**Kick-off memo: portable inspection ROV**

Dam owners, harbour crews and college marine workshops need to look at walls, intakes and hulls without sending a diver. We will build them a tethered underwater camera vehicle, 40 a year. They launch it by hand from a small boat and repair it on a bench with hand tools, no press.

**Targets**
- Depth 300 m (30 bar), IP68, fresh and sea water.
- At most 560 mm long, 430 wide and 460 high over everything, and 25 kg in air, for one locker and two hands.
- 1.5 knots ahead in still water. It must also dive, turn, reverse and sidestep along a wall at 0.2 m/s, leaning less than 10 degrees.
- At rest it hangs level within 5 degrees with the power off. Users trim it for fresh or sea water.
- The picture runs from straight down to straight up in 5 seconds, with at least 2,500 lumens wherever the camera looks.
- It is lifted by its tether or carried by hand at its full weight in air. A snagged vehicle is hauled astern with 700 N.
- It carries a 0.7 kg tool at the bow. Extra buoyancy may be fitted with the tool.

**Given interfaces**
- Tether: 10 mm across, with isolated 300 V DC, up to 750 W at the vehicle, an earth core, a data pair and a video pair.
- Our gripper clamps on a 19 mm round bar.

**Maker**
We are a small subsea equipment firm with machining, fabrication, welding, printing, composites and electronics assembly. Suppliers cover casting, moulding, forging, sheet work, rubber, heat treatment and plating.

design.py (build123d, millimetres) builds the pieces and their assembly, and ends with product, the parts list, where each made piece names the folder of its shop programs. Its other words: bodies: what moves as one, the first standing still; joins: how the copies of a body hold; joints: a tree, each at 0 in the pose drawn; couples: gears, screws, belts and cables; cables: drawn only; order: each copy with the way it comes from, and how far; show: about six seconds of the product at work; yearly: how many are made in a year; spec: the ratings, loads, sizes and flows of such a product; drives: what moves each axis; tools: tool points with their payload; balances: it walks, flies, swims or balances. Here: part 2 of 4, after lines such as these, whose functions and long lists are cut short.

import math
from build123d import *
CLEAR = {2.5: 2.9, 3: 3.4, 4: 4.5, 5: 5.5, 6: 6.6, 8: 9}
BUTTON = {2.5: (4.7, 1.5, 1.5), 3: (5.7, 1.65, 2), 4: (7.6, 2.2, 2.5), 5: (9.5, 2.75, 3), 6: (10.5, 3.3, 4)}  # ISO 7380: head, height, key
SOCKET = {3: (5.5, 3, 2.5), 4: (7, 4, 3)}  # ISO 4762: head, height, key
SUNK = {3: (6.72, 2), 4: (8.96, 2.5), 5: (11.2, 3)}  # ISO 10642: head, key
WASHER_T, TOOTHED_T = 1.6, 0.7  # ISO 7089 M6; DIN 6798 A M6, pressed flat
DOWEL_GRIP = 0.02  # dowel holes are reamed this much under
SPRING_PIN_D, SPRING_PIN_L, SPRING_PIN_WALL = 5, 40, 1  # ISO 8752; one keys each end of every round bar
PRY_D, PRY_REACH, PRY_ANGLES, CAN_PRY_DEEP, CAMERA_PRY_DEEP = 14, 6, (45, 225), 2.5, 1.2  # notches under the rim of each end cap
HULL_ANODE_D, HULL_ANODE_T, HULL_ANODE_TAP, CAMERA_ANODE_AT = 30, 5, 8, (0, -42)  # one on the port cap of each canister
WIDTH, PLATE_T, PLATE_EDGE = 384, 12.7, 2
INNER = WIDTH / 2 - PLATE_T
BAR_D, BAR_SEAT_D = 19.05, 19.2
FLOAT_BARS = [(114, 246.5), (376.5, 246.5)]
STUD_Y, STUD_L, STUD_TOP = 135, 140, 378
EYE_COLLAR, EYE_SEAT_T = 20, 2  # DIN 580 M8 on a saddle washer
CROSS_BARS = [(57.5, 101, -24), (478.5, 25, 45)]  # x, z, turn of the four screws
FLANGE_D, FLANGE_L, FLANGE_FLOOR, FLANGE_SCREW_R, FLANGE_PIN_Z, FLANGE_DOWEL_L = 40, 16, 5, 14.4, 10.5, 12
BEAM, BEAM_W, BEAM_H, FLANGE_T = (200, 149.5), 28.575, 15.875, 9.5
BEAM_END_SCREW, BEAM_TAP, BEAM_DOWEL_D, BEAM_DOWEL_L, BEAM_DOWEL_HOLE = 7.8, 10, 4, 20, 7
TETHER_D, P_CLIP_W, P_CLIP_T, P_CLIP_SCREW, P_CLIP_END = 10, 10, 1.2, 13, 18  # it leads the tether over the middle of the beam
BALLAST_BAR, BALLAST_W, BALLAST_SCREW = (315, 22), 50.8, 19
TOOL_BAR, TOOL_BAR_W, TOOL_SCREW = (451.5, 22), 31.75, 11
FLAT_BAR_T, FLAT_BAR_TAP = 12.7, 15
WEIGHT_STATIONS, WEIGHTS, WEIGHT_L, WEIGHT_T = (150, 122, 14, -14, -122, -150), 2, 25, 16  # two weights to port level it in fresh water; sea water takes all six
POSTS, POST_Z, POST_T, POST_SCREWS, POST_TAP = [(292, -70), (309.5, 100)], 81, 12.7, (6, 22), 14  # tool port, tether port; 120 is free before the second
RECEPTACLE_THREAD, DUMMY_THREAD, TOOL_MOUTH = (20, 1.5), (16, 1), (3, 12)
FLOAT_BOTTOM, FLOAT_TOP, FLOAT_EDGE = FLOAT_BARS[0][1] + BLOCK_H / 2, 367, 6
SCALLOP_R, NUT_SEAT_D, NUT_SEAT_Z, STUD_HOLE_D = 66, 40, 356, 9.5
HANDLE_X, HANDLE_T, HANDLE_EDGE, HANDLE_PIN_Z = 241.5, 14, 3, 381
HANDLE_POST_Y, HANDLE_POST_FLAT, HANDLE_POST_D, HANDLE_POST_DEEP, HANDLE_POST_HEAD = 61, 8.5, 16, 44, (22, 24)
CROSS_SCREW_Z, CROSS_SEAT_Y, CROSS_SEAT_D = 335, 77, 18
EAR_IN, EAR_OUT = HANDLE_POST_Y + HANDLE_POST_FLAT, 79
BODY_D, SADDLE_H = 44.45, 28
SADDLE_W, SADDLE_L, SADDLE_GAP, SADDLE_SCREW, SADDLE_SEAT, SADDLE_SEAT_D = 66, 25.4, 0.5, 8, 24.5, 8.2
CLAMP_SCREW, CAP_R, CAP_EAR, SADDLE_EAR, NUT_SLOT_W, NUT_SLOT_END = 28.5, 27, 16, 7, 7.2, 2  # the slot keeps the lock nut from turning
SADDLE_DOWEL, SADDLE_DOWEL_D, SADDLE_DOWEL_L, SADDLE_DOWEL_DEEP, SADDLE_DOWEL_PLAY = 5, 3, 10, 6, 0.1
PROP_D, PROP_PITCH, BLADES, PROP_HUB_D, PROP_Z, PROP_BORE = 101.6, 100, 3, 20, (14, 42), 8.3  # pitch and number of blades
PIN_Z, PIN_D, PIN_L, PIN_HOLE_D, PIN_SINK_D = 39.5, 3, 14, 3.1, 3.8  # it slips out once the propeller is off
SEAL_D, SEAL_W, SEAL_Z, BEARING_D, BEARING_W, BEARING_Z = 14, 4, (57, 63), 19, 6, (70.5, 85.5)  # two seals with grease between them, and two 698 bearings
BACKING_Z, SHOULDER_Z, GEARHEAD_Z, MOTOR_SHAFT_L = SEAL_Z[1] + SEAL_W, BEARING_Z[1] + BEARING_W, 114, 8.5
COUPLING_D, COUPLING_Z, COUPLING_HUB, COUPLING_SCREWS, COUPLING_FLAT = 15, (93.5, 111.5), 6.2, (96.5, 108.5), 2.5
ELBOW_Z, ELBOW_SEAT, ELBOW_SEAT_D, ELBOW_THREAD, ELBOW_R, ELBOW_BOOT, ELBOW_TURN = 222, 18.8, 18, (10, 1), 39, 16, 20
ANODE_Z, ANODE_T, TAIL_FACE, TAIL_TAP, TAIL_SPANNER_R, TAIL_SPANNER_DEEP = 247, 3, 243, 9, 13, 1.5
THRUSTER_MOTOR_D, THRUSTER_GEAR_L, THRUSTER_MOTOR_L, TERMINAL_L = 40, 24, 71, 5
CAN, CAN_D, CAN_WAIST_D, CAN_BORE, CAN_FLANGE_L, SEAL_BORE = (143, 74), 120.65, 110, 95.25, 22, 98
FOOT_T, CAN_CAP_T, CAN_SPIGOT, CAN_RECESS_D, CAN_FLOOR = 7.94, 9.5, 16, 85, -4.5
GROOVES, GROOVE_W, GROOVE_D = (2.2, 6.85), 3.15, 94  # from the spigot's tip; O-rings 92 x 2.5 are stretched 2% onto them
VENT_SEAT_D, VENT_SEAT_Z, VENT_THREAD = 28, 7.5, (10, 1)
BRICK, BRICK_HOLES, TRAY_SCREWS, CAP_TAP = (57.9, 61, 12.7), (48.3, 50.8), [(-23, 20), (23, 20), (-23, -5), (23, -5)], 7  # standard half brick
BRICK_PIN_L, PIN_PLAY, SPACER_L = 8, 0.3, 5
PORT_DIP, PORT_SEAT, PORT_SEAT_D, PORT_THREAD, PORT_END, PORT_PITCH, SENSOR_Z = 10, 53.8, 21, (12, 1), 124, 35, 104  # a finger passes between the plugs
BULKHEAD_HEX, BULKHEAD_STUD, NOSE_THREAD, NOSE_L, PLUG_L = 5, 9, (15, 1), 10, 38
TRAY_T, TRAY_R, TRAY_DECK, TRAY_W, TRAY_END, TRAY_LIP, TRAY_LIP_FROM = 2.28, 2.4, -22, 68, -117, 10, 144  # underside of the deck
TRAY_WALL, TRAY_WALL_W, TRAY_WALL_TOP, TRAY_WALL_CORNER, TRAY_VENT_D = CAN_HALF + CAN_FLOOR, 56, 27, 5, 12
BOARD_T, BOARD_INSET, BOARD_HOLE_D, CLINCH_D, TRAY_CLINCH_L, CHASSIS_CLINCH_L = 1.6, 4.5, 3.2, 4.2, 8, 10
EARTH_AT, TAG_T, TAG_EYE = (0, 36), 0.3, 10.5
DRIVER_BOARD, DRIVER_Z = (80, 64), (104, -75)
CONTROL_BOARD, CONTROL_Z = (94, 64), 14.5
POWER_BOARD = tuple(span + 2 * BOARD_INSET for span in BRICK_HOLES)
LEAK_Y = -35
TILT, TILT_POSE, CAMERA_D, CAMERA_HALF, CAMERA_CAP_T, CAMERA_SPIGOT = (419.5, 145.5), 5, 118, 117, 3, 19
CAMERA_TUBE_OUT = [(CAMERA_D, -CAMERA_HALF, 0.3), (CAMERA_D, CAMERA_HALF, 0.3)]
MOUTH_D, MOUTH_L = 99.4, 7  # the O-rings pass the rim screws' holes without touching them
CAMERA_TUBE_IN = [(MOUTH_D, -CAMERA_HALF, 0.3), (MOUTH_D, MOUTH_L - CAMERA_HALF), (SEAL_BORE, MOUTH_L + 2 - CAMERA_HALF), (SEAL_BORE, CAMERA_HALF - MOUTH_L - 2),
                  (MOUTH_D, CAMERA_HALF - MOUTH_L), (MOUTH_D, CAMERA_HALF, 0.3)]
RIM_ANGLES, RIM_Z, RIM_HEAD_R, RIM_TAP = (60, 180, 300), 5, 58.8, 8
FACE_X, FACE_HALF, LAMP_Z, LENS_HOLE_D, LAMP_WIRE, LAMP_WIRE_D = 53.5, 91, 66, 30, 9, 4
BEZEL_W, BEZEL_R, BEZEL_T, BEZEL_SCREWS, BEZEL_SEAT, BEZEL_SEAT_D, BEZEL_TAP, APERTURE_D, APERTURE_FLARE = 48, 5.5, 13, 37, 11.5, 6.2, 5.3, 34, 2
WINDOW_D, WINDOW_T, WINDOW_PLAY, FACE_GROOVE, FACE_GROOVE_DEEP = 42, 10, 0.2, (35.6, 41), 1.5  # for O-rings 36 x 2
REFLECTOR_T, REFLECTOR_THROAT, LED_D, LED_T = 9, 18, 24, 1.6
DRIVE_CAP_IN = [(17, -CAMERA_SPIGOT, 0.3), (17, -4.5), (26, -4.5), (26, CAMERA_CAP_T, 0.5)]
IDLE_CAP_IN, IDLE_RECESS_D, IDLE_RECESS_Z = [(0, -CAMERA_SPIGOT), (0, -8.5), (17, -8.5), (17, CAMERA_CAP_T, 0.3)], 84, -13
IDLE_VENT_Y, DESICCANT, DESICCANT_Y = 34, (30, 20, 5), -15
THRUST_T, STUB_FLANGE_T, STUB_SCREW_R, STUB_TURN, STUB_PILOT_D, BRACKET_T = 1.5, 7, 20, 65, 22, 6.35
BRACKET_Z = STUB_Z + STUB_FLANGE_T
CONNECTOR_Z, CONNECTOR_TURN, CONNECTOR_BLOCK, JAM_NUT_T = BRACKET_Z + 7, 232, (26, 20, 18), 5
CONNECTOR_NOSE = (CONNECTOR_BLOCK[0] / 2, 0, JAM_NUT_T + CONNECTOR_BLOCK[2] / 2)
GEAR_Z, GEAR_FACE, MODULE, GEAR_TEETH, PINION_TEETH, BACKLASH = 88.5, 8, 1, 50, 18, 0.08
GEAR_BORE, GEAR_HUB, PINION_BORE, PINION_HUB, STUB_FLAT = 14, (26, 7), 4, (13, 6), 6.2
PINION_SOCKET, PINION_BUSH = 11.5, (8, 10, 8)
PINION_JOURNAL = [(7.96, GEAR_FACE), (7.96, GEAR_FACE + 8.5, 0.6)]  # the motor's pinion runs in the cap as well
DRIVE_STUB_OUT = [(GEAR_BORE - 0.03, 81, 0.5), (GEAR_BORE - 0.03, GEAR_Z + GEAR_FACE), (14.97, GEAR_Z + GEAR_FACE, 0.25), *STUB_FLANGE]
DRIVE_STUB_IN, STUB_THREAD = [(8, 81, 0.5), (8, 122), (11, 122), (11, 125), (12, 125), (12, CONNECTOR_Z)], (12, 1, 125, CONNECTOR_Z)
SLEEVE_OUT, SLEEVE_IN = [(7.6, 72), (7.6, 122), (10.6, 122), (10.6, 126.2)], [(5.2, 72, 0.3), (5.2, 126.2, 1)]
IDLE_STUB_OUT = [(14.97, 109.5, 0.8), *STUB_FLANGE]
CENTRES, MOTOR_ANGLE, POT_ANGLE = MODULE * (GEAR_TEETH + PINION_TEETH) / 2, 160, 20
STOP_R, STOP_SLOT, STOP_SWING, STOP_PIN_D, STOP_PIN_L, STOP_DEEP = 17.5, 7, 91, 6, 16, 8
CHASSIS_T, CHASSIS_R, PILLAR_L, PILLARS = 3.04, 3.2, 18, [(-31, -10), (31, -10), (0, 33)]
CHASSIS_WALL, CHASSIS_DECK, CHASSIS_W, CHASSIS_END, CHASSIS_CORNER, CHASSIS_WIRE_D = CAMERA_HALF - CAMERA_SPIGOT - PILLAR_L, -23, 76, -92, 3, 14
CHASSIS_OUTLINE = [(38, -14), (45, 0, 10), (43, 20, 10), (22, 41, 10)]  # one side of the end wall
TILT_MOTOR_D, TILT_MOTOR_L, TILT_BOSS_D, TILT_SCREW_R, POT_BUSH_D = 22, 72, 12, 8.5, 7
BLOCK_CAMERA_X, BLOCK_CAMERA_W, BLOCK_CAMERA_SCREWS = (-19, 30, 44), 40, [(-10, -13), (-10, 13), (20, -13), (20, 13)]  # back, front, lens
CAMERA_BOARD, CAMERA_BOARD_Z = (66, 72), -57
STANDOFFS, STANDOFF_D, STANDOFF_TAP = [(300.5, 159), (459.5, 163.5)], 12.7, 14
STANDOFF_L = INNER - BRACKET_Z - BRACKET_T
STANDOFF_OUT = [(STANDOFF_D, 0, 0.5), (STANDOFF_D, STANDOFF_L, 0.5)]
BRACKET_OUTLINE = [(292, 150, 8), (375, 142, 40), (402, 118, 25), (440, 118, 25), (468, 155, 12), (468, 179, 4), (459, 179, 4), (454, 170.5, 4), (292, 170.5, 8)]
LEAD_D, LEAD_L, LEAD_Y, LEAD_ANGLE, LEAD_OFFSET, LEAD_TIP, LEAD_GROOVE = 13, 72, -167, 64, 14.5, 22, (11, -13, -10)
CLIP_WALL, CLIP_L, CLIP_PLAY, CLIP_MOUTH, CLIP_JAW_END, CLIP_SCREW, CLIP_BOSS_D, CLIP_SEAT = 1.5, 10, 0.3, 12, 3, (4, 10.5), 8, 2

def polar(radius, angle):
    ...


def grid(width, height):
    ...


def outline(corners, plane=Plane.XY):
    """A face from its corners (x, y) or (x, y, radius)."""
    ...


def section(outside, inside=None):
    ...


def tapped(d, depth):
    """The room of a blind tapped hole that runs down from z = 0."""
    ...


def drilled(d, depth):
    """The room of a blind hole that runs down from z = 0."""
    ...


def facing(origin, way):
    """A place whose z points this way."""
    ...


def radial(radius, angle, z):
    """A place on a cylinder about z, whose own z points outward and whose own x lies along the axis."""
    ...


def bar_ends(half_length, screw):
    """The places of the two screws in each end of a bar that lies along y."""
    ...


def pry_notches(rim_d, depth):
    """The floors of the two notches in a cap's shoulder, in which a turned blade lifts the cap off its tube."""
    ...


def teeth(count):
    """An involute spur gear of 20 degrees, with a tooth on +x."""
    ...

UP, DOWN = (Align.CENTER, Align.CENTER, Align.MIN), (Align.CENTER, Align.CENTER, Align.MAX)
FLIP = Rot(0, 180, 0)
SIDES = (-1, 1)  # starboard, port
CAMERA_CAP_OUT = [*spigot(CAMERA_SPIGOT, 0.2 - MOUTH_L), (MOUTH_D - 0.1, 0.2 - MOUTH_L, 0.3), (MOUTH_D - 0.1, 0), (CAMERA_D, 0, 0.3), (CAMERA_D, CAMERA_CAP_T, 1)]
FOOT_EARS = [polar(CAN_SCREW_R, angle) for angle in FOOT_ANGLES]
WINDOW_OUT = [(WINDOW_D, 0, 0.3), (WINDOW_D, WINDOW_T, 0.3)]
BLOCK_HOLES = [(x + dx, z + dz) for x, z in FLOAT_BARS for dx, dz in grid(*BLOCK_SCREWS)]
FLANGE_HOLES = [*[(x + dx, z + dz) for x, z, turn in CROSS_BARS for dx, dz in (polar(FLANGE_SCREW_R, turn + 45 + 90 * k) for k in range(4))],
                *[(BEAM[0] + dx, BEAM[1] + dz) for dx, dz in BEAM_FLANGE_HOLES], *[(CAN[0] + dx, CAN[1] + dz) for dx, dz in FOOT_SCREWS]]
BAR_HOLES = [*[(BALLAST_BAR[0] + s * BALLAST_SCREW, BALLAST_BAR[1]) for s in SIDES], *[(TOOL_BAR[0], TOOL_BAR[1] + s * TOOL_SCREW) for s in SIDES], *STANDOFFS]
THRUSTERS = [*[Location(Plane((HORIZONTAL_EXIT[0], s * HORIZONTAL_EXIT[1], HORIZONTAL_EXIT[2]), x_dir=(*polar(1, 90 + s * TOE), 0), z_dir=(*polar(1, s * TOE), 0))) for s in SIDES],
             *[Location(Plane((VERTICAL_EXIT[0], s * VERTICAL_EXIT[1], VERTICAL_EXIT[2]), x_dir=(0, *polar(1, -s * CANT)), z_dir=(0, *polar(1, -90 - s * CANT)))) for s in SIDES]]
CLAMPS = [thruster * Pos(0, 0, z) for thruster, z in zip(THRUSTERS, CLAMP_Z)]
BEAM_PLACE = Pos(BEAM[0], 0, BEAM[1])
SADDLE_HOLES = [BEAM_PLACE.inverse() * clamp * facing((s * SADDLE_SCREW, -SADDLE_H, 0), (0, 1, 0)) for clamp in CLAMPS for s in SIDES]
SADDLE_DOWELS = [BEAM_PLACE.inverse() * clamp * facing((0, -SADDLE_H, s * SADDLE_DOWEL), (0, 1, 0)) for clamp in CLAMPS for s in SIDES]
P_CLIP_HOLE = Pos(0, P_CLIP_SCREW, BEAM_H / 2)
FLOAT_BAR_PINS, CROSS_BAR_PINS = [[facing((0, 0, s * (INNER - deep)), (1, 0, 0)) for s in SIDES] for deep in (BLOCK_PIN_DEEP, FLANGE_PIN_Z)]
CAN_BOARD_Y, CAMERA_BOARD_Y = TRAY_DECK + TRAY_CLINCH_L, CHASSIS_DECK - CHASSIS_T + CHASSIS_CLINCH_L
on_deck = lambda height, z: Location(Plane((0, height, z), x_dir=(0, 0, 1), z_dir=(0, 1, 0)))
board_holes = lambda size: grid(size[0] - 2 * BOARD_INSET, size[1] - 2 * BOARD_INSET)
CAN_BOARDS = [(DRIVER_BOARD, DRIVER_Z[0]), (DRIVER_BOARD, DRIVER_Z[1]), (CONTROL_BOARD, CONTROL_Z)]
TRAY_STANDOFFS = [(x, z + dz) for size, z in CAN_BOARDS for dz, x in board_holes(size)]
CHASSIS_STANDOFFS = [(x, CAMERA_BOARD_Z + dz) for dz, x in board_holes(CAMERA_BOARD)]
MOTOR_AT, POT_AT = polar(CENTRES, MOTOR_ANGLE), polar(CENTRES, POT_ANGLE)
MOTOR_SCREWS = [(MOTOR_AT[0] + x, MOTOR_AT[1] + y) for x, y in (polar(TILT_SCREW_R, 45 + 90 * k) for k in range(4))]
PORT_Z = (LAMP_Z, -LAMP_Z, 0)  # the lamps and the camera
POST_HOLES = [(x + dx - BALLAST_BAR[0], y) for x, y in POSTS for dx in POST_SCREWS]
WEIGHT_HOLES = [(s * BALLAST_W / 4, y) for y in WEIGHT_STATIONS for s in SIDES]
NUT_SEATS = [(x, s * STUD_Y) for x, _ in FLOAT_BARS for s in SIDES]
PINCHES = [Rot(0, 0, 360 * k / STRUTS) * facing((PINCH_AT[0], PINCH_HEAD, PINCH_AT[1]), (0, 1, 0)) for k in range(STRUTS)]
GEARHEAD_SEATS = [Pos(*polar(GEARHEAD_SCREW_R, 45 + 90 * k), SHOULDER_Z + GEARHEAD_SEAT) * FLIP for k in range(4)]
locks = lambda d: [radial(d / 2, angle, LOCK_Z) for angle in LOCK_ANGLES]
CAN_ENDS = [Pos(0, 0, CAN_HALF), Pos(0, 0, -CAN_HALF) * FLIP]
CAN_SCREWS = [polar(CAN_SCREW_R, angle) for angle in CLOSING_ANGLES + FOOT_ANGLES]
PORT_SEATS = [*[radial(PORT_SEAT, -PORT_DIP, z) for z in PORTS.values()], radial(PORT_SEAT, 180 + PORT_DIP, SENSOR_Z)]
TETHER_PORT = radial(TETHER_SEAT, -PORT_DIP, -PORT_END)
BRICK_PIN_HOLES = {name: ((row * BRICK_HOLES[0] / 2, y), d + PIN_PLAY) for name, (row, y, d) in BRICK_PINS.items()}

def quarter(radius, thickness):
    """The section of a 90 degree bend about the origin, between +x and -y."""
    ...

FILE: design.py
def make_tray():
    outer = TRAY_R + TRAY_T
    half, top, start = TRAY_W / 2 - outer, TRAY_DECK + TRAY_T, TRAY_WALL - outer
    with BuildPart() as tray:
        deck = [(-half, TRAY_END), (half, TRAY_END), (half, TRAY_LIP_FROM), (TRAY_WALL_W / 2, TRAY_LIP_FROM), (TRAY_WALL_W / 2, start), (-TRAY_WALL_W / 2, start),
                (-TRAY_WALL_W / 2, TRAY_LIP_FROM), (-half, TRAY_LIP_FROM)]
        extrude(outline(deck, Plane.XZ.offset(-top)), TRAY_T)
        extrude(Plane((0, top + TRAY_R, start), x_dir=(0, 0, 1), z_dir=(-1, 0, 0)) * quarter(TRAY_R, TRAY_T), TRAY_WALL_W / 2, both=True)
        wall = [(-TRAY_WALL_W / 2, top + TRAY_R), (TRAY_WALL_W / 2, top + TRAY_R), (TRAY_WALL_W / 2, TRAY_WALL_TOP, TRAY_WALL_CORNER), (-TRAY_WALL_W / 2, TRAY_WALL_TOP, TRAY_WALL_CORNER)]
        extrude(outline(wall, Plane.XY.offset(TRAY_WALL)), -TRAY_T)
        with BuildSketch(Plane.XY.offset(TRAY_END)):
            with Locations(Pos(half, top - outer) * Rot(0, 0, 90)):
                add(quarter(TRAY_R, TRAY_T))
            add(outline([(half + TRAY_R, top - outer), (half + outer, top - outer), (half + outer, top - TRAY_LIP), (half + TRAY_R, top - TRAY_LIP)]))
            mirror(about=Plane.YZ)
        extrude(amount=TRAY_LIP_FROM - TRAY_END)
        with Locations(*[(x, y, TRAY_WALL) for x, y in TRAY_SCREWS]):
            Hole(CLEAR[3] / 2, 5)
        with Locations((0, 0, TRAY_WALL)):
            Hole(TRAY_VENT_D / 2, 5)
        with Locations(*[facing((x, top, z), (0, 1, 0)) for x, z in TRAY_STANDOFFS]):
            Hole(CLINCH_D / 2, TRAY_T)
    return tray.part


def make_board(size):
    with BuildPart() as board:
        with BuildSketch():
            Rectangle(*size)
        extrude(amount=BOARD_T)
        with Locations(*board_holes(size)):
            Hole(BOARD_HOLE_D / 2)
    return board.part


def make_driver_board():
    return make_board(DRIVER_BOARD)


def make_control_board():
    return make_board(CONTROL_BOARD)


def make_power_board():
    with BuildPart() as board:
        add(make_board(POWER_BOARD))
        for at, d in BRICK_PIN_HOLES.values():
            with Locations(at):
                Hole(d / 2)
    return board.part


def make_camera_board():
    return make_board(CAMERA_BOARD)


# ================================================================ camera canister
CAMERA_ENDS = [Pos(0, 0, CAMERA_HALF), Pos(0, 0, -CAMERA_HALF) * Rot(180, 0, 0)]
RIM_SCREWS = [radial(RIM_HEAD_R, angle, -RIM_Z) for angle in RIM_ANGLES]
RIM_HOLES = [radial((MOUTH_D - 0.1) / 2, angle, -RIM_Z) for angle in RIM_ANGLES]
WINDOW_SEATS = [radial(FACE_X, 0, z) for z in PORT_Z]
LAMP_WIRES = [s * (LAMP_Z - LAMP_WIRE) for s in (1, -1)]
STUB_HOLES = [polar(STUB_SCREW_R, STUB_TURN + 90 * k) for k in range(4)]
BRACKET_HOLES = [(x - TILT[0], z - TILT[1]) for x, z in STANDOFFS]
CLIP_HOLE = tuple(a + b for a, b in zip(BRACKET_HOLES[1], CLIP_SCREW))
CLIP_BOSS = Rot(0, 0, -LEAD_ANGLE) * Pos(*CLIP_SCREW, CLIP_SEAT)
PINION_HOLES = [(MOTOR_AT, PINION_BUSH[1]), (POT_AT, PINION_BUSH[0] + 1)]


def make_camera_tube():
    with BuildPart() as tube:
        revolve(section(CAMERA_TUBE_OUT, CAMERA_TUBE_IN), Axis.Z)
        with Locations(WINDOW_SEATS[2]):
            Box(2 * FACE_HALF, CAMERA_D, 10, align=UP, mode=Mode.SUBTRACT)
            Hole(LENS_HOLE_D / 2, 15)
        with BuildSketch(*[Plane(seat) for seat in WINDOW_SEATS]):
            Circle(FACE_GROOVE[1] / 2)
            Circle(FACE_GROOVE[0] / 2, mode=Mode.SUBTRACT)
        extrude(amount=-FACE_GROOVE_DEEP, mode=Mode.SUBTRACT)
        with Locations(*WINDOW_SEATS), Locations(*grid(BEZEL_SCREWS, BEZEL_SCREWS)):
            add(tapped(3, BEZEL_TAP), mode=Mode.SUBTRACT)
        with Locations(*[radial(FACE_X, 0, z) for z in LAMP_WIRES]):
            Hole(LAMP_WIRE_D / 2, 10)
        with Locations(*CAMERA_ENDS), Locations(*RIM_SCREWS):
            CounterSinkHole(CLEAR[3] / 2, SUNK[3][0] / 2, 12, counter_sink_angle=90)
    return tube.part


def make_drive_cap():
    with BuildPart() as cap:
        revolve(section(CAMERA_CAP_OUT, DRIVE_CAP_IN), Axis.Z)
        with Locations(*RIM_HOLES):
            add(tapped(3, RIM_TAP), mode=Mode.SUBTRACT)
        with Locations(*[facing((x, y, -CAMERA_SPIGOT), (0, 0, -1)) for x, y in PILLARS]):
            add(tapped(3, CAP_TAP), mode=Mode.SUBTRACT)
        with Locations(facing((-STOP_R, 0, -CAMERA_SPIGOT), (0, 0, -1))):
            add(drilled(STOP_PIN_D - DOWEL_GRIP, STOP_DEEP + 1), mode=Mode.SUBTRACT)
        for (x, y), d in PINION_HOLES:
            with Locations(facing((x, y, -CAMERA_SPIGOT), (0, 0, -1))):
                add(drilled(d, PINION_BUSH[2] + 1), mode=Mode.SUBTRACT)
        with Locations(*pry_notches(CAMERA_D, CAMERA_PRY_DEEP)):
            Cylinder(PRY_D / 2, CAMERA_PRY_DEEP, align=DOWN, mode=Mode.SUBTRACT)
    return cap.part


def make_idle_cap():
    with BuildPart() as cap:
        revolve(section(CAMERA_CAP_OUT, IDLE_CAP_IN), Axis.Z)
        with Locations((0, 0, IDLE_RECESS_Z)):
            Cylinder(IDLE_RECESS_D / 2, CAMERA_SPIGOT, align=DOWN, mode=Mode.SUBTRACT)
        with Locations((0, IDLE_VENT_Y)):
            Hole(VENT_THREAD[0] / 2)
        with Locations(*RIM_HOLES):
            add(tapped(3, RIM_TAP), mode=Mode.SUBTRACT)
        with Locations((*CAMERA_ANODE_AT, CAMERA_CAP_T)):
            add(tapped(4, HULL_ANODE_TAP), mode=Mode.SUBTRACT)
        with Locations(*pry_notches(CAMERA_D, CAMERA_PRY_DEEP)):
            Cylinder(PRY_D / 2, CAMERA_PRY_DEEP, align=DOWN, mode=Mode.SUBTRACT)
    return cap.part


def make_bezel():
    with BuildPart() as bezel:
        with BuildSketch():
            RectangleRounded(BEZEL_W, BEZEL_W, BEZEL_R)
        extrude(amount=BEZEL_T)
        Hole((WINDOW_D + WINDOW_PLAY) / 2, WINDOW_T)
        with Locations((0, 0, BEZEL_T)):
            CounterSinkHole(APERTURE_D / 2, APERTURE_D / 2 + APERTURE_FLARE, counter_sink_angle=90)
            with Locations(*grid(BEZEL_SCREWS, BEZEL_SCREWS)):
                CounterBoreHole(CLEAR[3] / 2, BEZEL_SEAT_D / 2, BEZEL_T - BEZEL_SEAT)
    return bezel.part


REFLECTOR_LAND = 0.6
REFLECTOR_MOUTH = REFLECTOR_THROAT + 2 * (REFLECTOR_T - LED_T - REFLECTOR_LAND)


def make_reflector():
    """It carries the lamp's window over the LED module, which is bonded to the tube that cools it."""
    with BuildPart() as reflector:
        with BuildSketch():
            RectangleRounded(BEZEL_W, BEZEL_W, BEZEL_R)
        extrude(amount=REFLECTOR_T)
        Hole((LED_D + WINDOW_PLAY) / 2, LED_T)
        with Locations((0, 0, REFLECTOR_T)):
            CounterSinkHole(REFLECTOR_THROAT / 2, REFLECTOR_MOUTH / 2, counter_sink_angle=90)
        with BuildSketch(Plane.XY.offset(REFLECTOR_T)):
            Circle(FACE_GROOVE[1] / 2)
            Circle(FACE_GROOVE[0] / 2, mode=Mode.SUBTRACT)
        extrude(amount=-FACE_GROOVE_DEEP, mode=Mode.SUBTRACT)
        with Locations(*grid(BEZEL_SCREWS, BEZEL_SCREWS)):
            Hole(CLEAR[3] / 2)
    return reflector.part


def make_window():
    with BuildPart() as window:
        revolve(section(WINDOW_OUT), Axis.Z)
    return window.part


def make_drive_stub():
    with BuildPart() as stub:
        revolve(section(DRIVE_STUB_OUT, DRIVE_STUB_IN), Axis.Z)
        with Locations(*[(x, y, BRACKET_Z) for x, y in STUB_HOLES]):
            Hole(4 / 2)
        with Locations((STUB_FLAT, 0, GEAR_Z)):
            Box(5, 20, 10, align=(Align.MIN, Align.CENTER, Align.MAX), mode=Mode.SUBTRACT)
    return stub.part


def make_lead_sleeve():
    """It lines the stub and the chassis for the lead; its head is shut in under the camera connector."""
    with BuildPart() as sleeve:
        revolve(section(SLEEVE_OUT, SLEEVE_IN), Axis.Z)
    return sleeve.part


def make_idle_stub():
    with BuildPart() as stub:
        revolve(section(IDLE_STUB_OUT), Axis.Z)
        with Locations(*[(x, -y, BRACKET_Z) for x, y in STUB_HOLES]):
            Hole(4 / 2)
    return stub.part


def make_gear(count, hub):
    with BuildPart() as gear:
        extrude(teeth(count), GEAR_FACE, dir=(0, 0, 1))
        Cylinder(hub[0] / 2, hub[1], align=DOWN)
    return gear.part


def stop_slot():
    """The stop pin runs in this arc of the fixed gear."""
    with BuildSketch() as slot:
        SlotArc(CenterArc((0, 0), STOP_R, 180 - STOP_SWING, 2 * STOP_SWING), STOP_SLOT)
    return slot.face()


def make_fixed_gear():
    with BuildPart() as gear:
        add(make_gear(GEAR_TEETH, GEAR_HUB))
        Hole(GEAR_BORE / 2)
        with Locations(radial(0, 0, -GEAR_HUB[1] / 2)):
            Cylinder(4 / 2, GEAR_HUB[0], align=UP, mode=Mode.SUBTRACT)
        extrude(stop_slot(), GEAR_FACE, dir=(0, 0, 1), mode=Mode.SUBTRACT)
    return gear.part


def make_pinion():
    """Its journal takes two thirds of the tooth load off the gearhead's shaft."""
    with BuildPart() as pinion:
        add(make_gear(PINION_TEETH, PINION_HUB))
        revolve(section(PINION_JOURNAL), Axis.Z)
        with Locations(Pos(0, 0, -PINION_HUB[1]) * FLIP):
            add(drilled(PINION_BORE, PINION_SOCKET), mode=Mode.SUBTRACT)
        with Locations(radial(0, 0, -PINION_HUB[1] / 2)):
            Cylinder(3 / 2, PINION_HUB[0], align=UP, mode=Mode.SUBTRACT)
    return pinion.part


CHASSIS_WALL_HOLES = [*[(p, CLEAR[3]) for p in PILLARS], (MOTOR_AT, TILT_BOSS_D + 0.2), (POT_AT, POT_BUSH_D + 0.2), ((0, 0), CHASSIS_WIRE_D)]
CHASSIS_DECK_HOLES = [*[(p, CLEAR[3]) for p in BLOCK_CAMERA_SCREWS], *[(p, CLINCH_D) for p in CHASSIS_STANDOFFS]]


def make_chassis():
    start, half = CHASSIS_WALL - CHASSIS_T - CHASSIS_R, CHASSIS_W / 2
    with BuildPart() as chassis:
        extrude(outline([(-half, CHASSIS_END, CHASSIS_CORNER), (half, CHASSIS_END, CHASSIS_CORNER), (half, start), (-half, start)], Plane.XZ.offset(-CHASSIS_DECK)), CHASSIS_T)
        extrude(Plane((0, CHASSIS_DECK + CHASSIS_R, start), x_dir=(0, 0, 1), z_dir=(-1, 0, 0)) * quarter(CHASSIS_R, CHASSIS_T), half, both=True)
        side = [(half, CHASSIS_DECK + CHASSIS_R), *CHASSIS_OUTLINE]
        extrude(outline([*side, *[(-x, *rest) for x, *rest in side[::-1]]], Plane.XY.offset(CHASSIS_WALL)), -CHASSIS_T)
        for (x, y), d in CHASSIS_WALL_HOLES + [(p, CLEAR[2.5]) for p in MOTOR_SCREWS]:
            with Locations((x, y, CHASSIS_WALL)):
                Hole(d / 2, CHASSIS_T)
        for (x, z), d in CHASSIS_DECK_HOLES:
            with Locations(facing((x, CHASSIS_DECK, z), (0, 1, 0))):
                Hole(d / 2, CHASSIS_T)
    return chassis.part


def bracket_outline():
    return outline([(x - TILT[0], z - TILT[1], r) for x, z, r in BRACKET_OUTLINE])


def make_camera_bracket():
    with BuildPart() as bracket:
        extrude(bracket_outline(), BRACKET_T)
        Hole(STUB_PILOT_D / 2)
        with Locations(*STUB_HOLES):
            Hole(CLEAR[4] / 2)
        with Locations(*BRACKET_HOLES):
            Hole(CLEAR[5] / 2)
        with Locations(CLIP_HOLE):
            Hole(3 / 2)
    return bracket.part


def make_standoff():
    with BuildPart() as standoff:
        revolve(section(STANDOFF_OUT), Axis.Z)
        with Locations(FLIP, Pos(0, 0, STANDOFF_L)):
            add(tapped(5, STANDOFF_TAP), mode=Mode.SUBTRACT)
    return standoff.part


def make_lead_clip():
    """Its eye goes over the forward standoff and a screw ties its boss to the bracket; the capped lamp lead snaps into the jaw, whose rib lies in the lead's groove."""
    (rib_d, start, end), bore = LEAD_GROOVE, LEAD_D + CLIP_PLAY
    jaw = [(bore + 2 * CLIP_WALL, start + CLIP_PLAY), (bore + 2 * CLIP_WALL, CLIP_JAW_END)]
    seat = [(rib_d + CLIP_PLAY, start + CLIP_PLAY), (rib_d + CLIP_PLAY, end - CLIP_PLAY), (bore, end - CLIP_PLAY), (bore, CLIP_JAW_END)]
    lead = facing((0, LEAD_OFFSET, 0), (1, 0, 0))
    with BuildPart() as clip:
        Cylinder((STANDOFF_D + CLIP_PLAY) / 2 + CLIP_WALL, CLIP_L)
        with Locations((-1, LEAD_OFFSET / 2, 0)):
            Box(CLIP_L - 3, LEAD_OFFSET / 2, CLIP_L - 2)
        with Locations(CLIP_BOSS):
            Cylinder(CLIP_BOSS_D / 2, CLIP_SEAT - LEAD_Y - BRACKET_Z - BRACKET_T, align=DOWN)
            Hole(CLEAR[3] / 2)
        with Locations(lead):
            add(turned(jaw))
            add(turned(seat), mode=Mode.SUBTRACT)
        Hole((STANDOFF_D + CLIP_PLAY) / 2)
        with Locations((0, LEAD_OFFSET + LEAD_D / 2, 0)):
            Box(3 * LEAD_D, LEAD_D, CLIP_MOUTH, mode=Mode.SUBTRACT)
    return clip.part


# ================================================================ bought parts
def turned(outside, inside=None):
    with BuildPart() as part:
        revolve(section(outside, inside), Axis.Z)
    return part.part


def make_ring(bore, outside, height):
    return turned([(outside, 0), (outside, height)], [(bore, 0), (bore, height)])


def with_socket(blank, top, key):
    with BuildPart() as screw:
        add(blank)
        with BuildSketch(Plane.XY.offset(top)):
            RegularPolygon(key / 2, 6, major_radius=False)
        extrude(amount=-0.6 * key, mode=Mode.SUBTRACT)
    return screw.part


def make_button_screw(d, length):
    head, height, key = BUTTON[d]
    with BuildPart() as blank:
        with BuildSketch(Plane.XZ):
            with BuildLine():
                Polyline((0.7 * key, height), (0, height), (0, -length), (0.4 * d, -length), (d / 2, 0.1 * d - length), (d / 2, 0), (head / 2, 0), (head / 2, 0.15 * height))
                RadiusArc((0.7 * key, height), (head / 2, 0.15 * height), 0.55 * head)
            make_face()
        revolve(axis=Axis.Z)
    return with_socket(blank.part, height, key)


def make_socket_screw(d, length):
    head, height, key = SOCKET[d]
    return with_socket(turned([(d, -length, 0.1 * d), (d, 0), (head, 0), (head, height, 0.1 * d)]), height, key)


def make_sunk_screw(d, length):
    head, key = SUNK[d]
    return with_socket(turned([(d, -length, 0.1 * d), (d, (d - head) / 2), (head, 0)]), 0, key)


def make_set_screw(d, length):
    return with_socket(turned([(d, -length, 0.12 * d), (d, 0)]), 0, d / 2)


def make_pinch_screw():
    with BuildPart() as screw:
        revolve(section([(2, -16), (3.5, -14), (3.5, 0), (7, 0), (7, 2.6, 1.1)]), Axis.Z)
        with Locations((0, 0, 2.6)):
            Box(3.6, 0.8, 2.6, mode=Mode.SUBTRACT)
            Box(0.8, 3.6, 2.6, mode=Mode.SUBTRACT)
    return screw.part


def make_dowel(d, length):
    return turned([(d, 0, 0.1 * d), (d, length, 0.1 * d)])


def make_spring_pin():
    with BuildPart() as pin:
        add(turned([(SPRING_PIN_D, -SPRING_PIN_L / 2, 0.5), (SPRING_PIN_D, SPRING_PIN_L / 2, 0.5)]))
        Hole(SPRING_PIN_D / 2 - SPRING_PIN_WALL)
        Box(SPRING_PIN_D, 0.6, SPRING_PIN_L, align=(Align.MIN, Align.CENTER, Align.CENTER), mode=Mode.SUBTRACT)
    return pin.part


def make_toothed_washer():
    with BuildPart() as washer:
        add(make_ring(6.4, 11, TOOTHED_T))
        with PolarLocations(5.5, 12):
            Box(2, 0.5, 2, mode=Mode.SUBTRACT)
    return washer.part


def make_p_clip():
    """The tether runs along y, and the screw stands at +x."""
    outside = TETHER_D / 2 + P_CLIP_T
    with BuildPart() as clip:
        with BuildSketch(Plane.XZ):
            Rectangle(P_CLIP_END, 2 * P_CLIP_T, align=(Align.MIN, Align.MIN))
            with Locations((0, outside)):
                Circle(outside)
                Circle(TETHER_D / 2, mode=Mode.SUBTRACT)
        extrude(amount=P_CLIP_W / 2, both=True)
        with Locations((P_CLIP_SCREW, 0)):
            Hole(4.4 / 2)
    return clip.part


def make_nut(d, flats, height):
    with BuildPart() as nut:
        with BuildSketch():
            RegularPolygon(flats / 2, 6, major_radius=False)
            Circle(d / 2, mode=Mode.SUBTRACT)
        extrude(amount=height)
    return nut.part


def make_lock_nut(d, flats, hexagon, height):
    with BuildPart() as nut:
        add(make_nut(d, flats, hexagon))
        revolve(section([(flats - 0.6, hexagon), (flats - 0.6, height, 0.1 * height)], [(d, hexagon), (d, height)]), Axis.Z)
    return nut.part


def make_wing_nut():
    with BuildPart() as nut:
        for s in SIDES:
            extrude(outline([(s * 4.5, 1), (s * 10, 1.5, 2), (s * 18.5, 14.5, 2), (s * 11, 19, 2), (s * 6, 7), (s * 4.5, 7)], Plane.XZ), 1.5, both=True)
        Cone(7.5, 6, 8, align=UP)
        Hole(8 / 2)
    return nut.part


def make_stud():
    return turned([(8, -STUD_L, 0.6), (8, 0, 2)])

def make_eye_bolt():
    with BuildPart() as eye:
        revolve(section([(8, -13, 0.8), (8, 0), (EYE_COLLAR, 0), (16, 6)]), Axis.Z)
        with Locations(facing((0, 0, 18), (0, 1, 0))):
            Torus(14, 4)
    return eye.part


def make_eye_seat():
    with BuildPart() as seat:
        Cylinder(EYE_COLLAR / 2, 6, align=DOWN)
        with Locations(facing((0, 0, -EYE_SEAT_T - BAR_D / 2), (0, 1, 0))):
            Hole(BAR_D / 2)
        Hole(8.4 / 2)
    return seat.part


def make_o_ring(bore, cord):
    """As it sits in its groove."""
    with BuildPart() as ring:
        Torus((bore + cord) / 2, cord / 2)
    return ring.part


def make_lip_seal(shaft, outside, width):
    """Its open side faces the water, at +z."""
    r, R = shaft / 2, outside / 2
    wall = (R - r) / 4
    with BuildPart() as seal:
        revolve(outline([(r + wall, 0), (R, 0), (R, width), (R - wall, width), (R - wall, 2 * wall), (r + 2 * wall, 2 * wall), (r + 2 * wall, width - 0.5), (r + wall, width - 0.5),
                         (r, 0.7 * width), (r + wall, 2 * wall)], Plane.XZ), Axis.Z)
    return seal.part


def make_coupling():
    """Oldham: two hubs that slide on a disc, so that neither shaft bears on the other."""
    start, end = COUPLING_Z
    near, far = start + COUPLING_HUB, end - COUPLING_HUB
    with BuildPart() as coupling:
        revolve(section([(COUPLING_D, start, 0.3), (COUPLING_D, near), (COUPLING_D - 1, near), (COUPLING_D - 1, far), (COUPLING_D, far), (COUPLING_D, end, 0.3)],
                        [(6, start, 0.3), (6, near + 0.5), (3, near + 0.5), (3, far - 0.5), (6, far - 0.5), (6, end, 0.3)]), Axis.Z)
        with Locations(*[radial(0, 0, z) for z in COUPLING_SCREWS]):
            Cylinder(3 / 2, COUPLING_D, align=UP, mode=Mode.SUBTRACT)
    return coupling.part


def make_hull_anode():
    with BuildPart() as anode:
        add(turned([(HULL_ANODE_D, 0), (HULL_ANODE_D, HULL_ANODE_T, 1)]))
        with Locations((0, 0, HULL_ANODE_T)):
            CounterSinkHole(CLEAR[4] / 2, SUNK[4][0] / 2, counter_sink_angle=90)
    return anode.part


def make_circlip():
    with BuildPart() as clip:
        with BuildSketch():
            with Locations((0, 0.3)):
                Circle(5)
            with Locations((0, -5)):
                Rectangle(6.4, 3)
            Circle(7.6 / 2, mode=Mode.SUBTRACT)
            Rectangle(1.8, 8, align=(Align.CENTER, Align.MAX), mode=Mode.SUBTRACT)
        extrude(amount=0.8)
    return clip.part


def make_bush():
    return turned([(17, -11, 0.4), (17, 0), (23, 0), (23, 1)], [(15.04, -11), (15.04, 1)])


def make_gearmotor(d, gear, length, boss, shaft, screw_r, screw):
    """Its face lies on z = 0, with the motor behind it toward -z."""
    with BuildPart() as motor:
        revolve(section([(d / 3, -length - 2), (d / 3, -length), (d, -length, 0.8), (d, -gear - 0.5), (d - 1, -gear - 0.5), (d - 1, -gear), (d, -gear), (d, 0, 0.3), (boss, 0), (boss, 2, 0.3)]), Axis.Z)
        Hole(shaft / 2 + 0.05, 5)
        with PolarLocations(screw_r, 4, 45):
            Hole(screw / 2, 6)
        with Locations((0, 0, -length)), PolarLocations(d / 4, 2, 90):
            Box(0.6, 2.8, TERMINAL_L, align=DOWN)
    return motor.part


def make_flatted_shaft(d, length):
    with BuildPart() as shaft:
        revolve(section([(d - 0.02, -4), (d - 0.02, length, 0.3)]), Axis.Z)
        with Locations((d / 2 - 0.5, 0, length)):
            Box(2, d, min(length - 2.5, 10), align=(Align.MIN, Align.CENTER, Align.MAX), mode=Mode.SUBTRACT)
    return shaft.part


def make_potentiometer():
    with BuildPart() as pot:
        revolve(section([(14, -16, 0.5), (14, 0), (POT_BUSH_D, 0), (POT_BUSH_D, 5.2)]), Axis.Z)
        Hole(PINION_BORE / 2 + 0.05, 5.2)
        with Locations((-4, 0, -16), (0, 0, -16), (4, 0, -16)):
            Box(0.5, 2, 3, align=DOWN)
    return pot.part


def make_pillar():
    with BuildPart() as pillar:
        with BuildSketch():
            RegularPolygon(5.5 / 2, 6, major_radius=False)
        extrude(amount=PILLAR_L)
        Cylinder(3 / 2, 6, align=DOWN)
        with Locations((0, 0, PILLAR_L)):
            Hole(3 / 2, 7)
    return pillar.part


def make_thruster_elbow():
    reach = ELBOW_R - ELBOW_SEAT
    with BuildPart() as elbow:
        revolve(section([(ELBOW_THREAD[0], -6, 0.5), (ELBOW_THREAD[0], 0), (17, 0), (17, 5), (19, 7), (19, reach + 8, 3)]), Axis.Z)
        with Locations(facing((0, 0, reach), (-1, 0, 0))):
            Cone(6.5, 4.5, ELBOW_BOOT, align=UP)
    return elbow.part


def make_bulkhead(stud, nose):
    with BuildPart() as bulkhead:
        revolve(section([(stud, -BULKHEAD_STUD, 0.5), (stud, 0), (nose, 0), (nose, BULKHEAD_HEX + NOSE_L, 0.5)]), Axis.Z)
        add(make_nut(stud, nose + 2, BULKHEAD_HEX))
    return bulkhead.part


def make_plug(nose):
    sleeve = nose + 4
    with BuildPart() as plug:
        revolve(section([(sleeve, 0, 0.5), (sleeve, 18, 1.5), (nose - 1, 18), (9.5, PLUG_L)], [(nose, 0), (nose, NOSE_L + 0.5), (0, NOSE_L + 0.5), (0, PLUG_L)]), Axis.Z)
        with Locations((0, 0, 2)), PolarLocations(sleeve / 2 + 0.7, 10):
            Cylinder(1.5, 13, align=UP, mode=Mode.SUBTRACT)  # grip of the locking sleeve
    return plug.part


def make_camera_connector():
    """It is aimed first; its jam nut then locks it and presses its O-ring."""
    with BuildPart() as connector:
        with Locations((0, 0, JAM_NUT_T)):
            Box(*CONNECTOR_BLOCK, align=UP)
        chamfer(connector.edges(), 0.8)
        revolve(section([(STUB_THREAD[0], -BULKHEAD_STUD, 0.5), (STUB_THREAD[0], JAM_NUT_T)]), Axis.Z)
        add(make_nut(STUB_THREAD[0], 17, JAM_NUT_T))
        with Locations(facing(CONNECTOR_NOSE, (1, 0, 0))):
            Cylinder(NOSE_THREAD[0] / 2, NOSE_L, align=UP)
    return connector.part


RECEPTACLE_SHANK, RECEPTACLE_TAIL = POST_T + 4, POST_T + 6.5


def make_tether_receptacle():
    d = RECEPTACLE_THREAD[0]
    ribs = [p for z in (6, 14, 22) for p in [(36, z), (33, z), (33, z + 2), (36, z + 2)]]
    return turned([(12, -RECEPTACLE_TAIL), (d, -RECEPTACLE_SHANK), (d, 0), (36, 0, 1), *ribs, (36, 30, 1)], [(0, -RECEPTACLE_TAIL), (0, 18), (26, 18), (26, 30)])


def make_tool_receptacle():
    d, bore, (floor, mouth) = RECEPTACLE_THREAD[0], DUMMY_THREAD[0], TOOL_MOUTH
    return turned([(12, -RECEPTACLE_TAIL), (d, -RECEPTACLE_SHANK), (d, 0), (23, 0), (23, floor), (19, floor), (19, mouth, 0.4)], [(0, -RECEPTACLE_TAIL), (0, floor), (bore, floor), (bore, mouth)])


def make_dummy_plug():
    """It seals on the receptacle's floor while no tool is fitted."""
    d, (floor, mouth) = DUMMY_THREAD[0], TOOL_MOUTH
    with BuildPart() as plug:
        revolve(section([(d, floor, 0.6), (d, mouth + 10, 1.5)]), Axis.Z)
        with Locations((0, 0, mouth + 2)), PolarLocations(d / 2 + 0.7, 8):
            Cylinder(1.5, 10, align=UP, mode=Mode.SUBTRACT)  # grip
    return plug.part


def make_lamp_lead():
    d, start, end = LEAD_GROOVE
    return turned([(7, LEAD_TIP - LEAD_L), (LEAD_D, LEAD_TIP - LEAD_L + 8), (LEAD_D, start - 1), (d, start), (d, end), (LEAD_D, end), (LEAD_D, 12), (10, LEAD_TIP, 2)])


def make_pressure_sensor():
    with BuildPart() as sensor:
        revolve(section([(PORT_THREAD[0], -BULKHEAD_STUD, 0.5), (PORT_THREAD[0], 0), (15, 0), (15, 14, 1)]), Axis.Z)
        add(make_nut(PORT_THREAD[0], 17, 7))
        with Locations((0, 0, 14)):
            Hole(3, 3)
    return sensor.part


def make_vent_plug():
    return with_socket(turned([(VENT_THREAD[0], -9, 0.5), (VENT_THREAD[0], 0), (16, 0), (16, 2), (11, 2), (11, 5, 1)]), 5, 5)


def make_converter():
    with BuildPart() as brick:
        with BuildSketch():
            RectangleRounded(*BRICK[:2], 4)
        extrude(amount=BRICK[2])
        with Locations(*grid(*BRICK_HOLES)):
            Hole(CLEAR[3] / 2)
        for at, d in BRICK_PIN_HOLES.values():
            with Locations((*at, BRICK[2])):
                Cylinder((d - PIN_PLAY) / 2, BRICK_PIN_L, align=UP)
    return brick.part


def make_solder_tag():
    with BuildPart() as tag:
        with BuildSketch():
            Circle(5.5 / 2)
            SlotCenterPoint((TAG_EYE / 2, 0), (TAG_EYE, 0), 3)
            Circle(3.2 / 2, mode=Mode.SUBTRACT)
            with Locations((TAG_EYE, 0)):
                Circle(1.4 / 2, mode=Mode.SUBTRACT)
        extrude(amount=TAG_T)
    return tag.part


def make_pad(length, width, height):
    with BuildPart() as pad:
        Box(length, width, height, align=UP)
    return pad.part


def make_camera_block():
    back, front, lens = BLOCK_CAMERA_X
    with BuildPart() as camera:
        with Locations((back, CHASSIS_DECK, 0)):
            Box(front - back, 44, BLOCK_CAMERA_W, align=(Align.MIN, Align.MIN, Align.CENTER))
        with Locations(facing((front, 0, 0), (1, 0, 0))):
            Cylinder(16, lens - front, align=UP)
        with Locations(facing((lens, 0, 0), (1, 0, 0))):
            Hole(12, 1.5)
        with Locations(*[facing((x, CHASSIS_DECK, z), (0, -1, 0)) for x, z in BLOCK_CAMERA_SCREWS]):
            Hole(3 / 2, 6)
    return camera.part


def make_led():
    return turned([(LED_D, 0), (LED_D, LED_T), (15, LED_T), (14, LED_T + 0.8)])


# ================================================================ where each copy stands
def across(x, y, z):
    """A place whose z points to starboard, with x forward and y up."""
    return Location((x, y, z), (90, 0, 0))


def on_plates(holes):
    return [facing((x, s * WIDTH / 2, z), (0, s, 0)) for s in SIDES for x, z in holes]


def on_thrusters(*places):
    return [body * place for body in BODIES for place in places]


def meshing(angle):
    """The turn of a pinion at this angle in the camera that sets its teeth between those of the fixed gear."""
    return Rot(0, 0, angle + 180 + 180 / PINION_TEETH + (angle + TILT_POSE) * GEAR_TEETH / PINION_TEETH)


lift = lambda z: Pos(0, 0, z)
CAN_PLACE, TILT_PLACE = across(CAN[0], 0, CAN[1]), across(TILT[0], 0, TILT[1])
CAMERA = TILT_PLACE * Rot(0, 0, TILT_POSE)
CAN_CAPS, CAMERA_CAPS = [CAN_PLACE * end for end in CAN_ENDS], [CAMERA * end for end in CAMERA_ENDS]
BODIES = [thruster * Rot(0, 0, turn) for thruster, turn in zip(THRUSTERS, 2 * (180 - ELBOW_TURN, ELBOW_TURN))]
NOZZLES = [thruster * Rot(0, 0, turn) for thruster, turn in zip(THRUSTERS, (90, 90, 180, 0))]
FLOAT_BAR_PLACES = [across(x, 0, z) for x, z in FLOAT_BARS]
CROSS_BAR_PLACES = [across(x, 0, z) * Rot(0, 0, turn) for x, z, turn in CROSS_BARS]
FLANGES = [bar * end for bar in CROSS_BAR_PLACES for end in (lift(INNER) * FLIP, lift(-INNER))]
EYE = Pos(FLOAT_BARS[0][0], 0, FLOAT_BARS[0][1] + BAR_D / 2 + EYE_SEAT_T)
BALLAST = Pos(BALLAST_BAR[0], 0, BALLAST_BAR[1])
POST_PLACES = [across(x, y, POST_Z) for x, y in POSTS]
BOARDS = [*[CAN_PLACE * on_deck(CAN_BOARD_Y, z) for _, z in CAN_BOARDS], CAMERA * on_deck(CAMERA_BOARD_Y, CAMERA_BOARD_Z)]
CONVERTER = CAN_CAPS[1] * lift(CAN_FLOOR) * FLIP
POWER_BOARD_Z = BRICK[2] + SPACER_L
HULL_ANODES = [CAN_CAPS[1] * lift(CAN_CAP_T), CAMERA_CAPS[1] * Pos(*CAMERA_ANODE_AT, CAMERA_CAP_T)]
WINDOWS = [CAMERA * seat * lift(z) for seat, z in zip(WINDOW_SEATS, (REFLECTOR_T, REFLECTOR_T, 0))]
WALL_INSIDE = CHASSIS_WALL - CHASSIS_T
TILT_AXES = [CAMERA * Pos(*at) * meshing(angle) for at, angle in ((MOTOR_AT, MOTOR_ANGLE), (POT_AT, POT_ANGLE))]
CONNECTOR = TILT_PLACE * lift(CONNECTOR_Z) * Rot(0, 0, CONNECTOR_TURN)
CLIP = across(STANDOFFS[1][0], LEAD_Y, STANDOFFS[1][1]) * Rot(0, 0, LEAD_ANGLE)
AT = {
    "Side plate": [across(0, -INNER, 0), across(0, WIDTH / 2, 0)],
    "Block screw": on_plates(BLOCK_HOLES),
    "Flange screw": on_plates(FLANGE_HOLES),
    "Bar screw": on_plates(BAR_HOLES),
    "Float bar": FLOAT_BAR_PLACES,
    "Float block": [bar * end for bar in FLOAT_BAR_PLACES for end in (lift(INNER), lift(-INNER) * FLIP)],
    "Stud": [Pos(x, y, STUD_TOP) for x, y in NUT_SEATS],
    "Eye seat": [EYE],
    "Tether eye": [EYE],
    "Cross bar": CROSS_BAR_PLACES,
    "Bar flange": FLANGES,
    "Flange dowel": [flange * lift(FLANGE_FLOOR - 0.5) * FLIP for flange in FLANGES],
    "Spring pin": [bar * pin for bars, pins in ((FLOAT_BAR_PLACES, FLOAT_BAR_PINS), (CROSS_BAR_PLACES, CROSS_BAR_PINS)) for bar in bars for pin in pins[::-1]],
    "Thruster beam": [BEAM_PLACE],
    "Beam flange": [across(BEAM[0], s * (INNER - FLANGE_T / 2), BEAM[1]) for s in SIDES],
    "Beam dowel": [BEAM_PLACE * facing((0, s * (INNER - FLANGE_T / 2 - BEAM_DOWEL_L / 2), 0), (0, s, 0)) for s in SIDES],
    "Beam screw": [BEAM_PLACE * end for end in bar_ends(INNER, BEAM_END_SCREW)],
    "Tether clip": [BEAM_PLACE * lift(BEAM_H / 2) * Rot(0, 0, 90)],
    "Tether clip screw": [BEAM_PLACE * P_CLIP_HOLE * lift(2 * P_CLIP_T)],
    "Ballast bar": [BALLAST],
    "Tool bar": [Pos(TOOL_BAR[0], 0, TOOL_BAR[1]) * Rot(0, 90, 0)],
    "Trim weight": [BALLAST * Pos(0, y, (FLAT_BAR_T + WEIGHT_T) / 2) for y in WEIGHT_STATIONS[:WEIGHTS]],
    "Connector post": POST_PLACES,
    "Keel screw": [BALLAST * Pos(x, y, -FLAT_BAR_T / 2) * FLIP for x, y in POST_HOLES + WEIGHT_HOLES[:2 * WEIGHTS]],
    "Tool receptacle": [POST_PLACES[0] * lift(POST_T / 2)],
    "Dummy plug": [POST_PLACES[0] * lift(POST_T / 2)],
    "Tether receptacle": [POST_PLACES[1] * lift(POST_T / 2)],
    "Receptacle nut": [place * lift(-POST_T / 2) * FLIP for place in POST_PLACES],
    "Float": [Pos()],
    "Float washer": [Pos(x, y, NUT_SEAT_Z) for x, y in NUT_SEATS],
    "Wing nut": [Pos(x, y, NUT_SEAT_Z + WASHER_T) for x, y in NUT_SEATS],
    "Handle": [Location(Plane.YZ.offset(HANDLE_X))],
    "Handle post": [Pos(HANDLE_X, s * HANDLE_POST_Y, FLOAT_TOP) * Rot(0, 0, s * 90) for s in SIDES],
    "Handle washer": [facing((HANDLE_X, s * CROSS_SEAT_Y, CROSS_SCREW_Z), (0, s, 0)) for s in SIDES],
    "Cross screw": [facing((HANDLE_X, s * (CROSS_SEAT_Y + WASHER_T), CROSS_SCREW_Z), (0, s, 0)) for s in SIDES],
    "Handle screw": [facing((HANDLE_X, s * EAR_OUT, HANDLE_PIN_Z), (0, s, 0)) for s in SIDES],

    "Saddle": CLAMPS,
    "Saddle cap": CLAMPS,
    "Saddle dowel": [BEAM_PLACE * hole * lift(-SADDLE_DOWEL_DEEP) for hole in SADDLE_DOWELS],
    "Saddle screw": [BEAM_PLACE * hole * lift(SADDLE_H - SADDLE_SEAT) for hole in SADDLE_HOLES],
    "Clamp screw": [clamp * facing((s * CLAMP_SCREW, CAP_EAR, 0), (0, 1, 0)) for clamp in CLAMPS for s in SIDES],
    "Clamp nut": [clamp * Location(Plane((s * CLAMP_SCREW, -SADDLE_EAR, 0), x_dir=(s, 0, 0), z_dir=(0, -1, 0))) for clamp in CLAMPS for s in SIDES],
    "Thruster nose": BODIES,
    "Nose O-ring": on_thrusters(lift(102.5)),
    "Bearing outer ring": on_thrusters(*map(lift, BEARING_Z[::-1])),
    "Bearing inner ring": on_thrusters(*map(lift, BEARING_Z[::-1])),
    "Bearing spacer": on_thrusters(lift(BEARING_Z[0] + BEARING_W)),
    "Shaft spacer": on_thrusters(lift(BEARING_Z[0] + BEARING_W)),
    "Propeller shaft": BODIES,
    "Circlip": on_thrusters(lift(BEARING_Z[0] - 0.85)),
    "Thruster motor": on_thrusters(lift(GEARHEAD_Z) * Rot(180, 0, 0)),
    "Thruster motor shaft": on_thrusters(lift(GEARHEAD_Z) * Rot(180, 0, 0)),
    "Gearhead screw": on_thrusters(*GEARHEAD_SEATS),
    "Coupling": BODIES,
    "Coupling screw": on_thrusters(*[radial(COUPLING_FLAT + 4, 0, z) for z in COUPLING_SCREWS]),
    "Seal backing": BODIES,
    "Seal cartridge": BODIES,
    "Shaft seal": on_thrusters(*[lift(z + SEAL_W) * FLIP for z in SEAL_Z]),
    "Seal spacer": on_thrusters(lift(SEAL_Z[0] + SEAL_W)),
    "Cartridge O-ring": on_thrusters(lift(76.3)),
    "Thruster body": BODIES,
    "Lock screw": on_thrusters(*locks(BODY_D)),
    "Thruster elbow": [body * radial(ELBOW_SEAT, 0, ELBOW_Z) for body in BODIES],
    "Tail cap": BODIES,
    "Tail O-ring": on_thrusters(lift(236.7)),
    "Anode": on_thrusters(lift(ANODE_Z)),
    "Anode screw": on_thrusters(lift(ANODE_Z + ANODE_T)),
    "Nozzle": NOZZLES,
    "Pinch screw": [nozzle * pinch for nozzle in NOZZLES for pinch in PINCHES],
    "Drive pin": on_thrusters(radial(-PIN_L / 2, 90, PIN_Z)),
    "Right propeller": BODIES[0::2],
    "Left propeller": BODIES[1::2],
    "Propeller washer": on_thrusters(lift(PROP_Z[0]) * FLIP),
    "Propeller nut": on_thrusters(lift(PROP_Z[0] - WASHER_T) * FLIP),

    "Canister tube": [CAN_PLACE],
    "Vent cap": CAN_CAPS[:1],
    "Converter cap": CAN_CAPS[1:],
    "Cap O-ring": [cap * lift(g + GROOVE_W / 2 - length) for caps, length in ((CAN_CAPS, CAN_SPIGOT), (CAMERA_CAPS, CAMERA_SPIGOT)) for cap in caps for g in GROOVES[::-1]],
    "Canister foot": [cap * lift(CAN_CAP_T) for cap in CAN_CAPS],
    "Toothed washer": [cap * Pos(x, y, CAN_CAP_T) for cap in CAN_CAPS for x, y in CAN_SCREWS[:2]],
    "Cap screw": [cap * Pos(x, y, CAN_CAP_T + TOOTHED_T) for cap in CAN_CAPS for x, y in CAN_SCREWS[:2]],
    "Cap washer": [cap * Pos(x, y, CAN_CAP_T + FOOT_T) for cap in CAN_CAPS for x, y in FOOT_EARS],
    "Foot screw": [cap * Pos(x, y, CAN_CAP_T + FOOT_T + WASHER_T) for cap in CAN_CAPS for x, y in FOOT_EARS],
    "Vent plug": [CAN_CAPS[0] * lift(VENT_SEAT_Z), CAMERA_CAPS[1] * Pos(0, IDLE_VENT_Y, CAMERA_CAP_T)],
    "Bulkhead": [CAN_PLACE * seat for seat in PORT_SEATS[:-1]],
    "Plug": [*[CAN_PLACE * seat * lift(BULKHEAD_HEX) for seat in PORT_SEATS[:-1]], CONNECTOR * facing(CONNECTOR_NOSE, (1, 0, 0))],
    "Tether bulkhead": [CAN_PLACE * TETHER_PORT],
    "Tether plug": [CAN_PLACE * TETHER_PORT * lift(BULKHEAD_HEX)],
    "Hull anode": HULL_ANODES,
    "Hull anode screw": [anode * lift(HULL_ANODE_T) for anode in HULL_ANODES],
    "Pressure sensor": [CAN_PLACE * PORT_SEATS[-1]],
    "Converter": [CONVERTER],
    "Board spacer": [CONVERTER * Pos(x, y, BRICK[2]) for x, y in grid(*BRICK_HOLES)],
    "Power board": [CONVERTER * lift(POWER_BOARD_Z)],
    "Converter screw": [CONVERTER * Pos(x, y, POWER_BOARD_Z + BOARD_T) for x, y in grid(*BRICK_HOLES)],
    "Earth tag": [CONVERTER * Pos(*EARTH_AT)],
    "Earth screw": [CONVERTER * Pos(*EARTH_AT, TAG_T)],
    "Tray": [CAN_PLACE],
    "Tray screw": [CAN_PLACE * Pos(x, y, TRAY_WALL - TRAY_T) * FLIP for x, y in TRAY_SCREWS],
    "Tray standoff": [CAN_PLACE * facing((x, TRAY_DECK, z), (0, 1, 0)) for x, z in TRAY_STANDOFFS],
    "Gap pad": [CAN_PLACE * on_deck(TRAY_DECK + TRAY_T, z) for z in DRIVER_Z],
    "Driver board": BOARDS[:2],
    "Control board": BOARDS[2:3],
    "Board screw": [board * Pos(x, y, BOARD_T) for board, size in zip(BOARDS, (DRIVER_BOARD, DRIVER_BOARD, CONTROL_BOARD, CAMERA_BOARD)) for x, y in board_holes(size)],
    "Leak probe": [CAN_CAPS[0] * Pos(0, LEAK_Y, CAN_FLOOR) * FLIP, CAMERA_CAPS[0] * Pos(0, LEAK_Y, -CAMERA_SPIGOT) * FLIP],
    "Desiccant": [CAN_PLACE * facing((0, TRAY_DECK, 0), (0, -1, 0)), CAMERA_CAPS[1] * Pos(0, DESICCANT_Y, IDLE_RECESS_Z) * FLIP],

    "Camera tube": [CAMERA],
    "Drive cap": CAMERA_CAPS[:1],
    "Idle cap": CAMERA_CAPS[1:],
    "Rim screw": [cap * screw for cap in CAMERA_CAPS for screw in RIM_SCREWS],
    "Window O-ring": [place * lift(1 - FACE_GROOVE_DEEP) for place in [CAMERA * seat for seat in WINDOW_SEATS] + WINDOWS[:2]],
    "LED module": [CAMERA * seat for seat in WINDOW_SEATS[:2]],
    "Reflector": [CAMERA * seat for seat in WINDOW_SEATS[:2]],
    "Window": WINDOWS,
    "Bezel": WINDOWS,
    "Lamp screw": [window * Pos(x, y, BEZEL_SEAT) for window in WINDOWS[:2] for x, y in grid(BEZEL_SCREWS, BEZEL_SCREWS)],
    "Bezel screw": [WINDOWS[2] * Pos(x, y, BEZEL_SEAT) for x, y in grid(BEZEL_SCREWS, BEZEL_SCREWS)],
    "Tilt bush": [CAMERA_CAPS[0] * lift(-CAMERA_SPIGOT) * FLIP, CAMERA_CAPS[1] * lift(CAMERA_CAP_T)],
    "Tilt seal": [CAMERA_CAPS[0] * lift(DRIVE_CAP_IN[1][1])],
    "Pinion bush": [CAMERA_CAPS[0] * Pos(*MOTOR_AT, -CAMERA_SPIGOT)],
    "Thrust washer": [CAMERA_CAPS[0] * lift(CAMERA_CAP_T)],
    "Stop pin": [CAMERA_CAPS[0] * Pos(-STOP_R, 0, STOP_DEEP - CAMERA_SPIGOT) * FLIP],
    "Drive stub": [TILT_PLACE],
    "Lead sleeve": [TILT_PLACE],
    "Idle stub": [TILT_PLACE * Rot(180, 0, 0)],
    "Fixed gear": [TILT_PLACE * lift(GEAR_Z)],
    "Gear screw": [TILT_PLACE * radial(STUB_FLAT + 6, 0, GEAR_Z - GEAR_HUB[1] / 2)],
    "Pillar": [CAMERA_CAPS[0] * Pos(x, y, -CAMERA_SPIGOT) * FLIP for x, y in PILLARS],
    "Chassis": [CAMERA],
    "Chassis screw": [*[CAMERA * Pos(x, y, WALL_INSIDE) * FLIP for x, y in PILLARS], *[CAMERA * facing((x, CHASSIS_DECK - CHASSIS_T, z), (0, -1, 0)) for x, z in BLOCK_CAMERA_SCREWS]],
    "Chassis standoff": [CAMERA * facing((x, CHASSIS_DECK - CHASSIS_T, z), (0, 1, 0)) for x, z in CHASSIS_STANDOFFS],
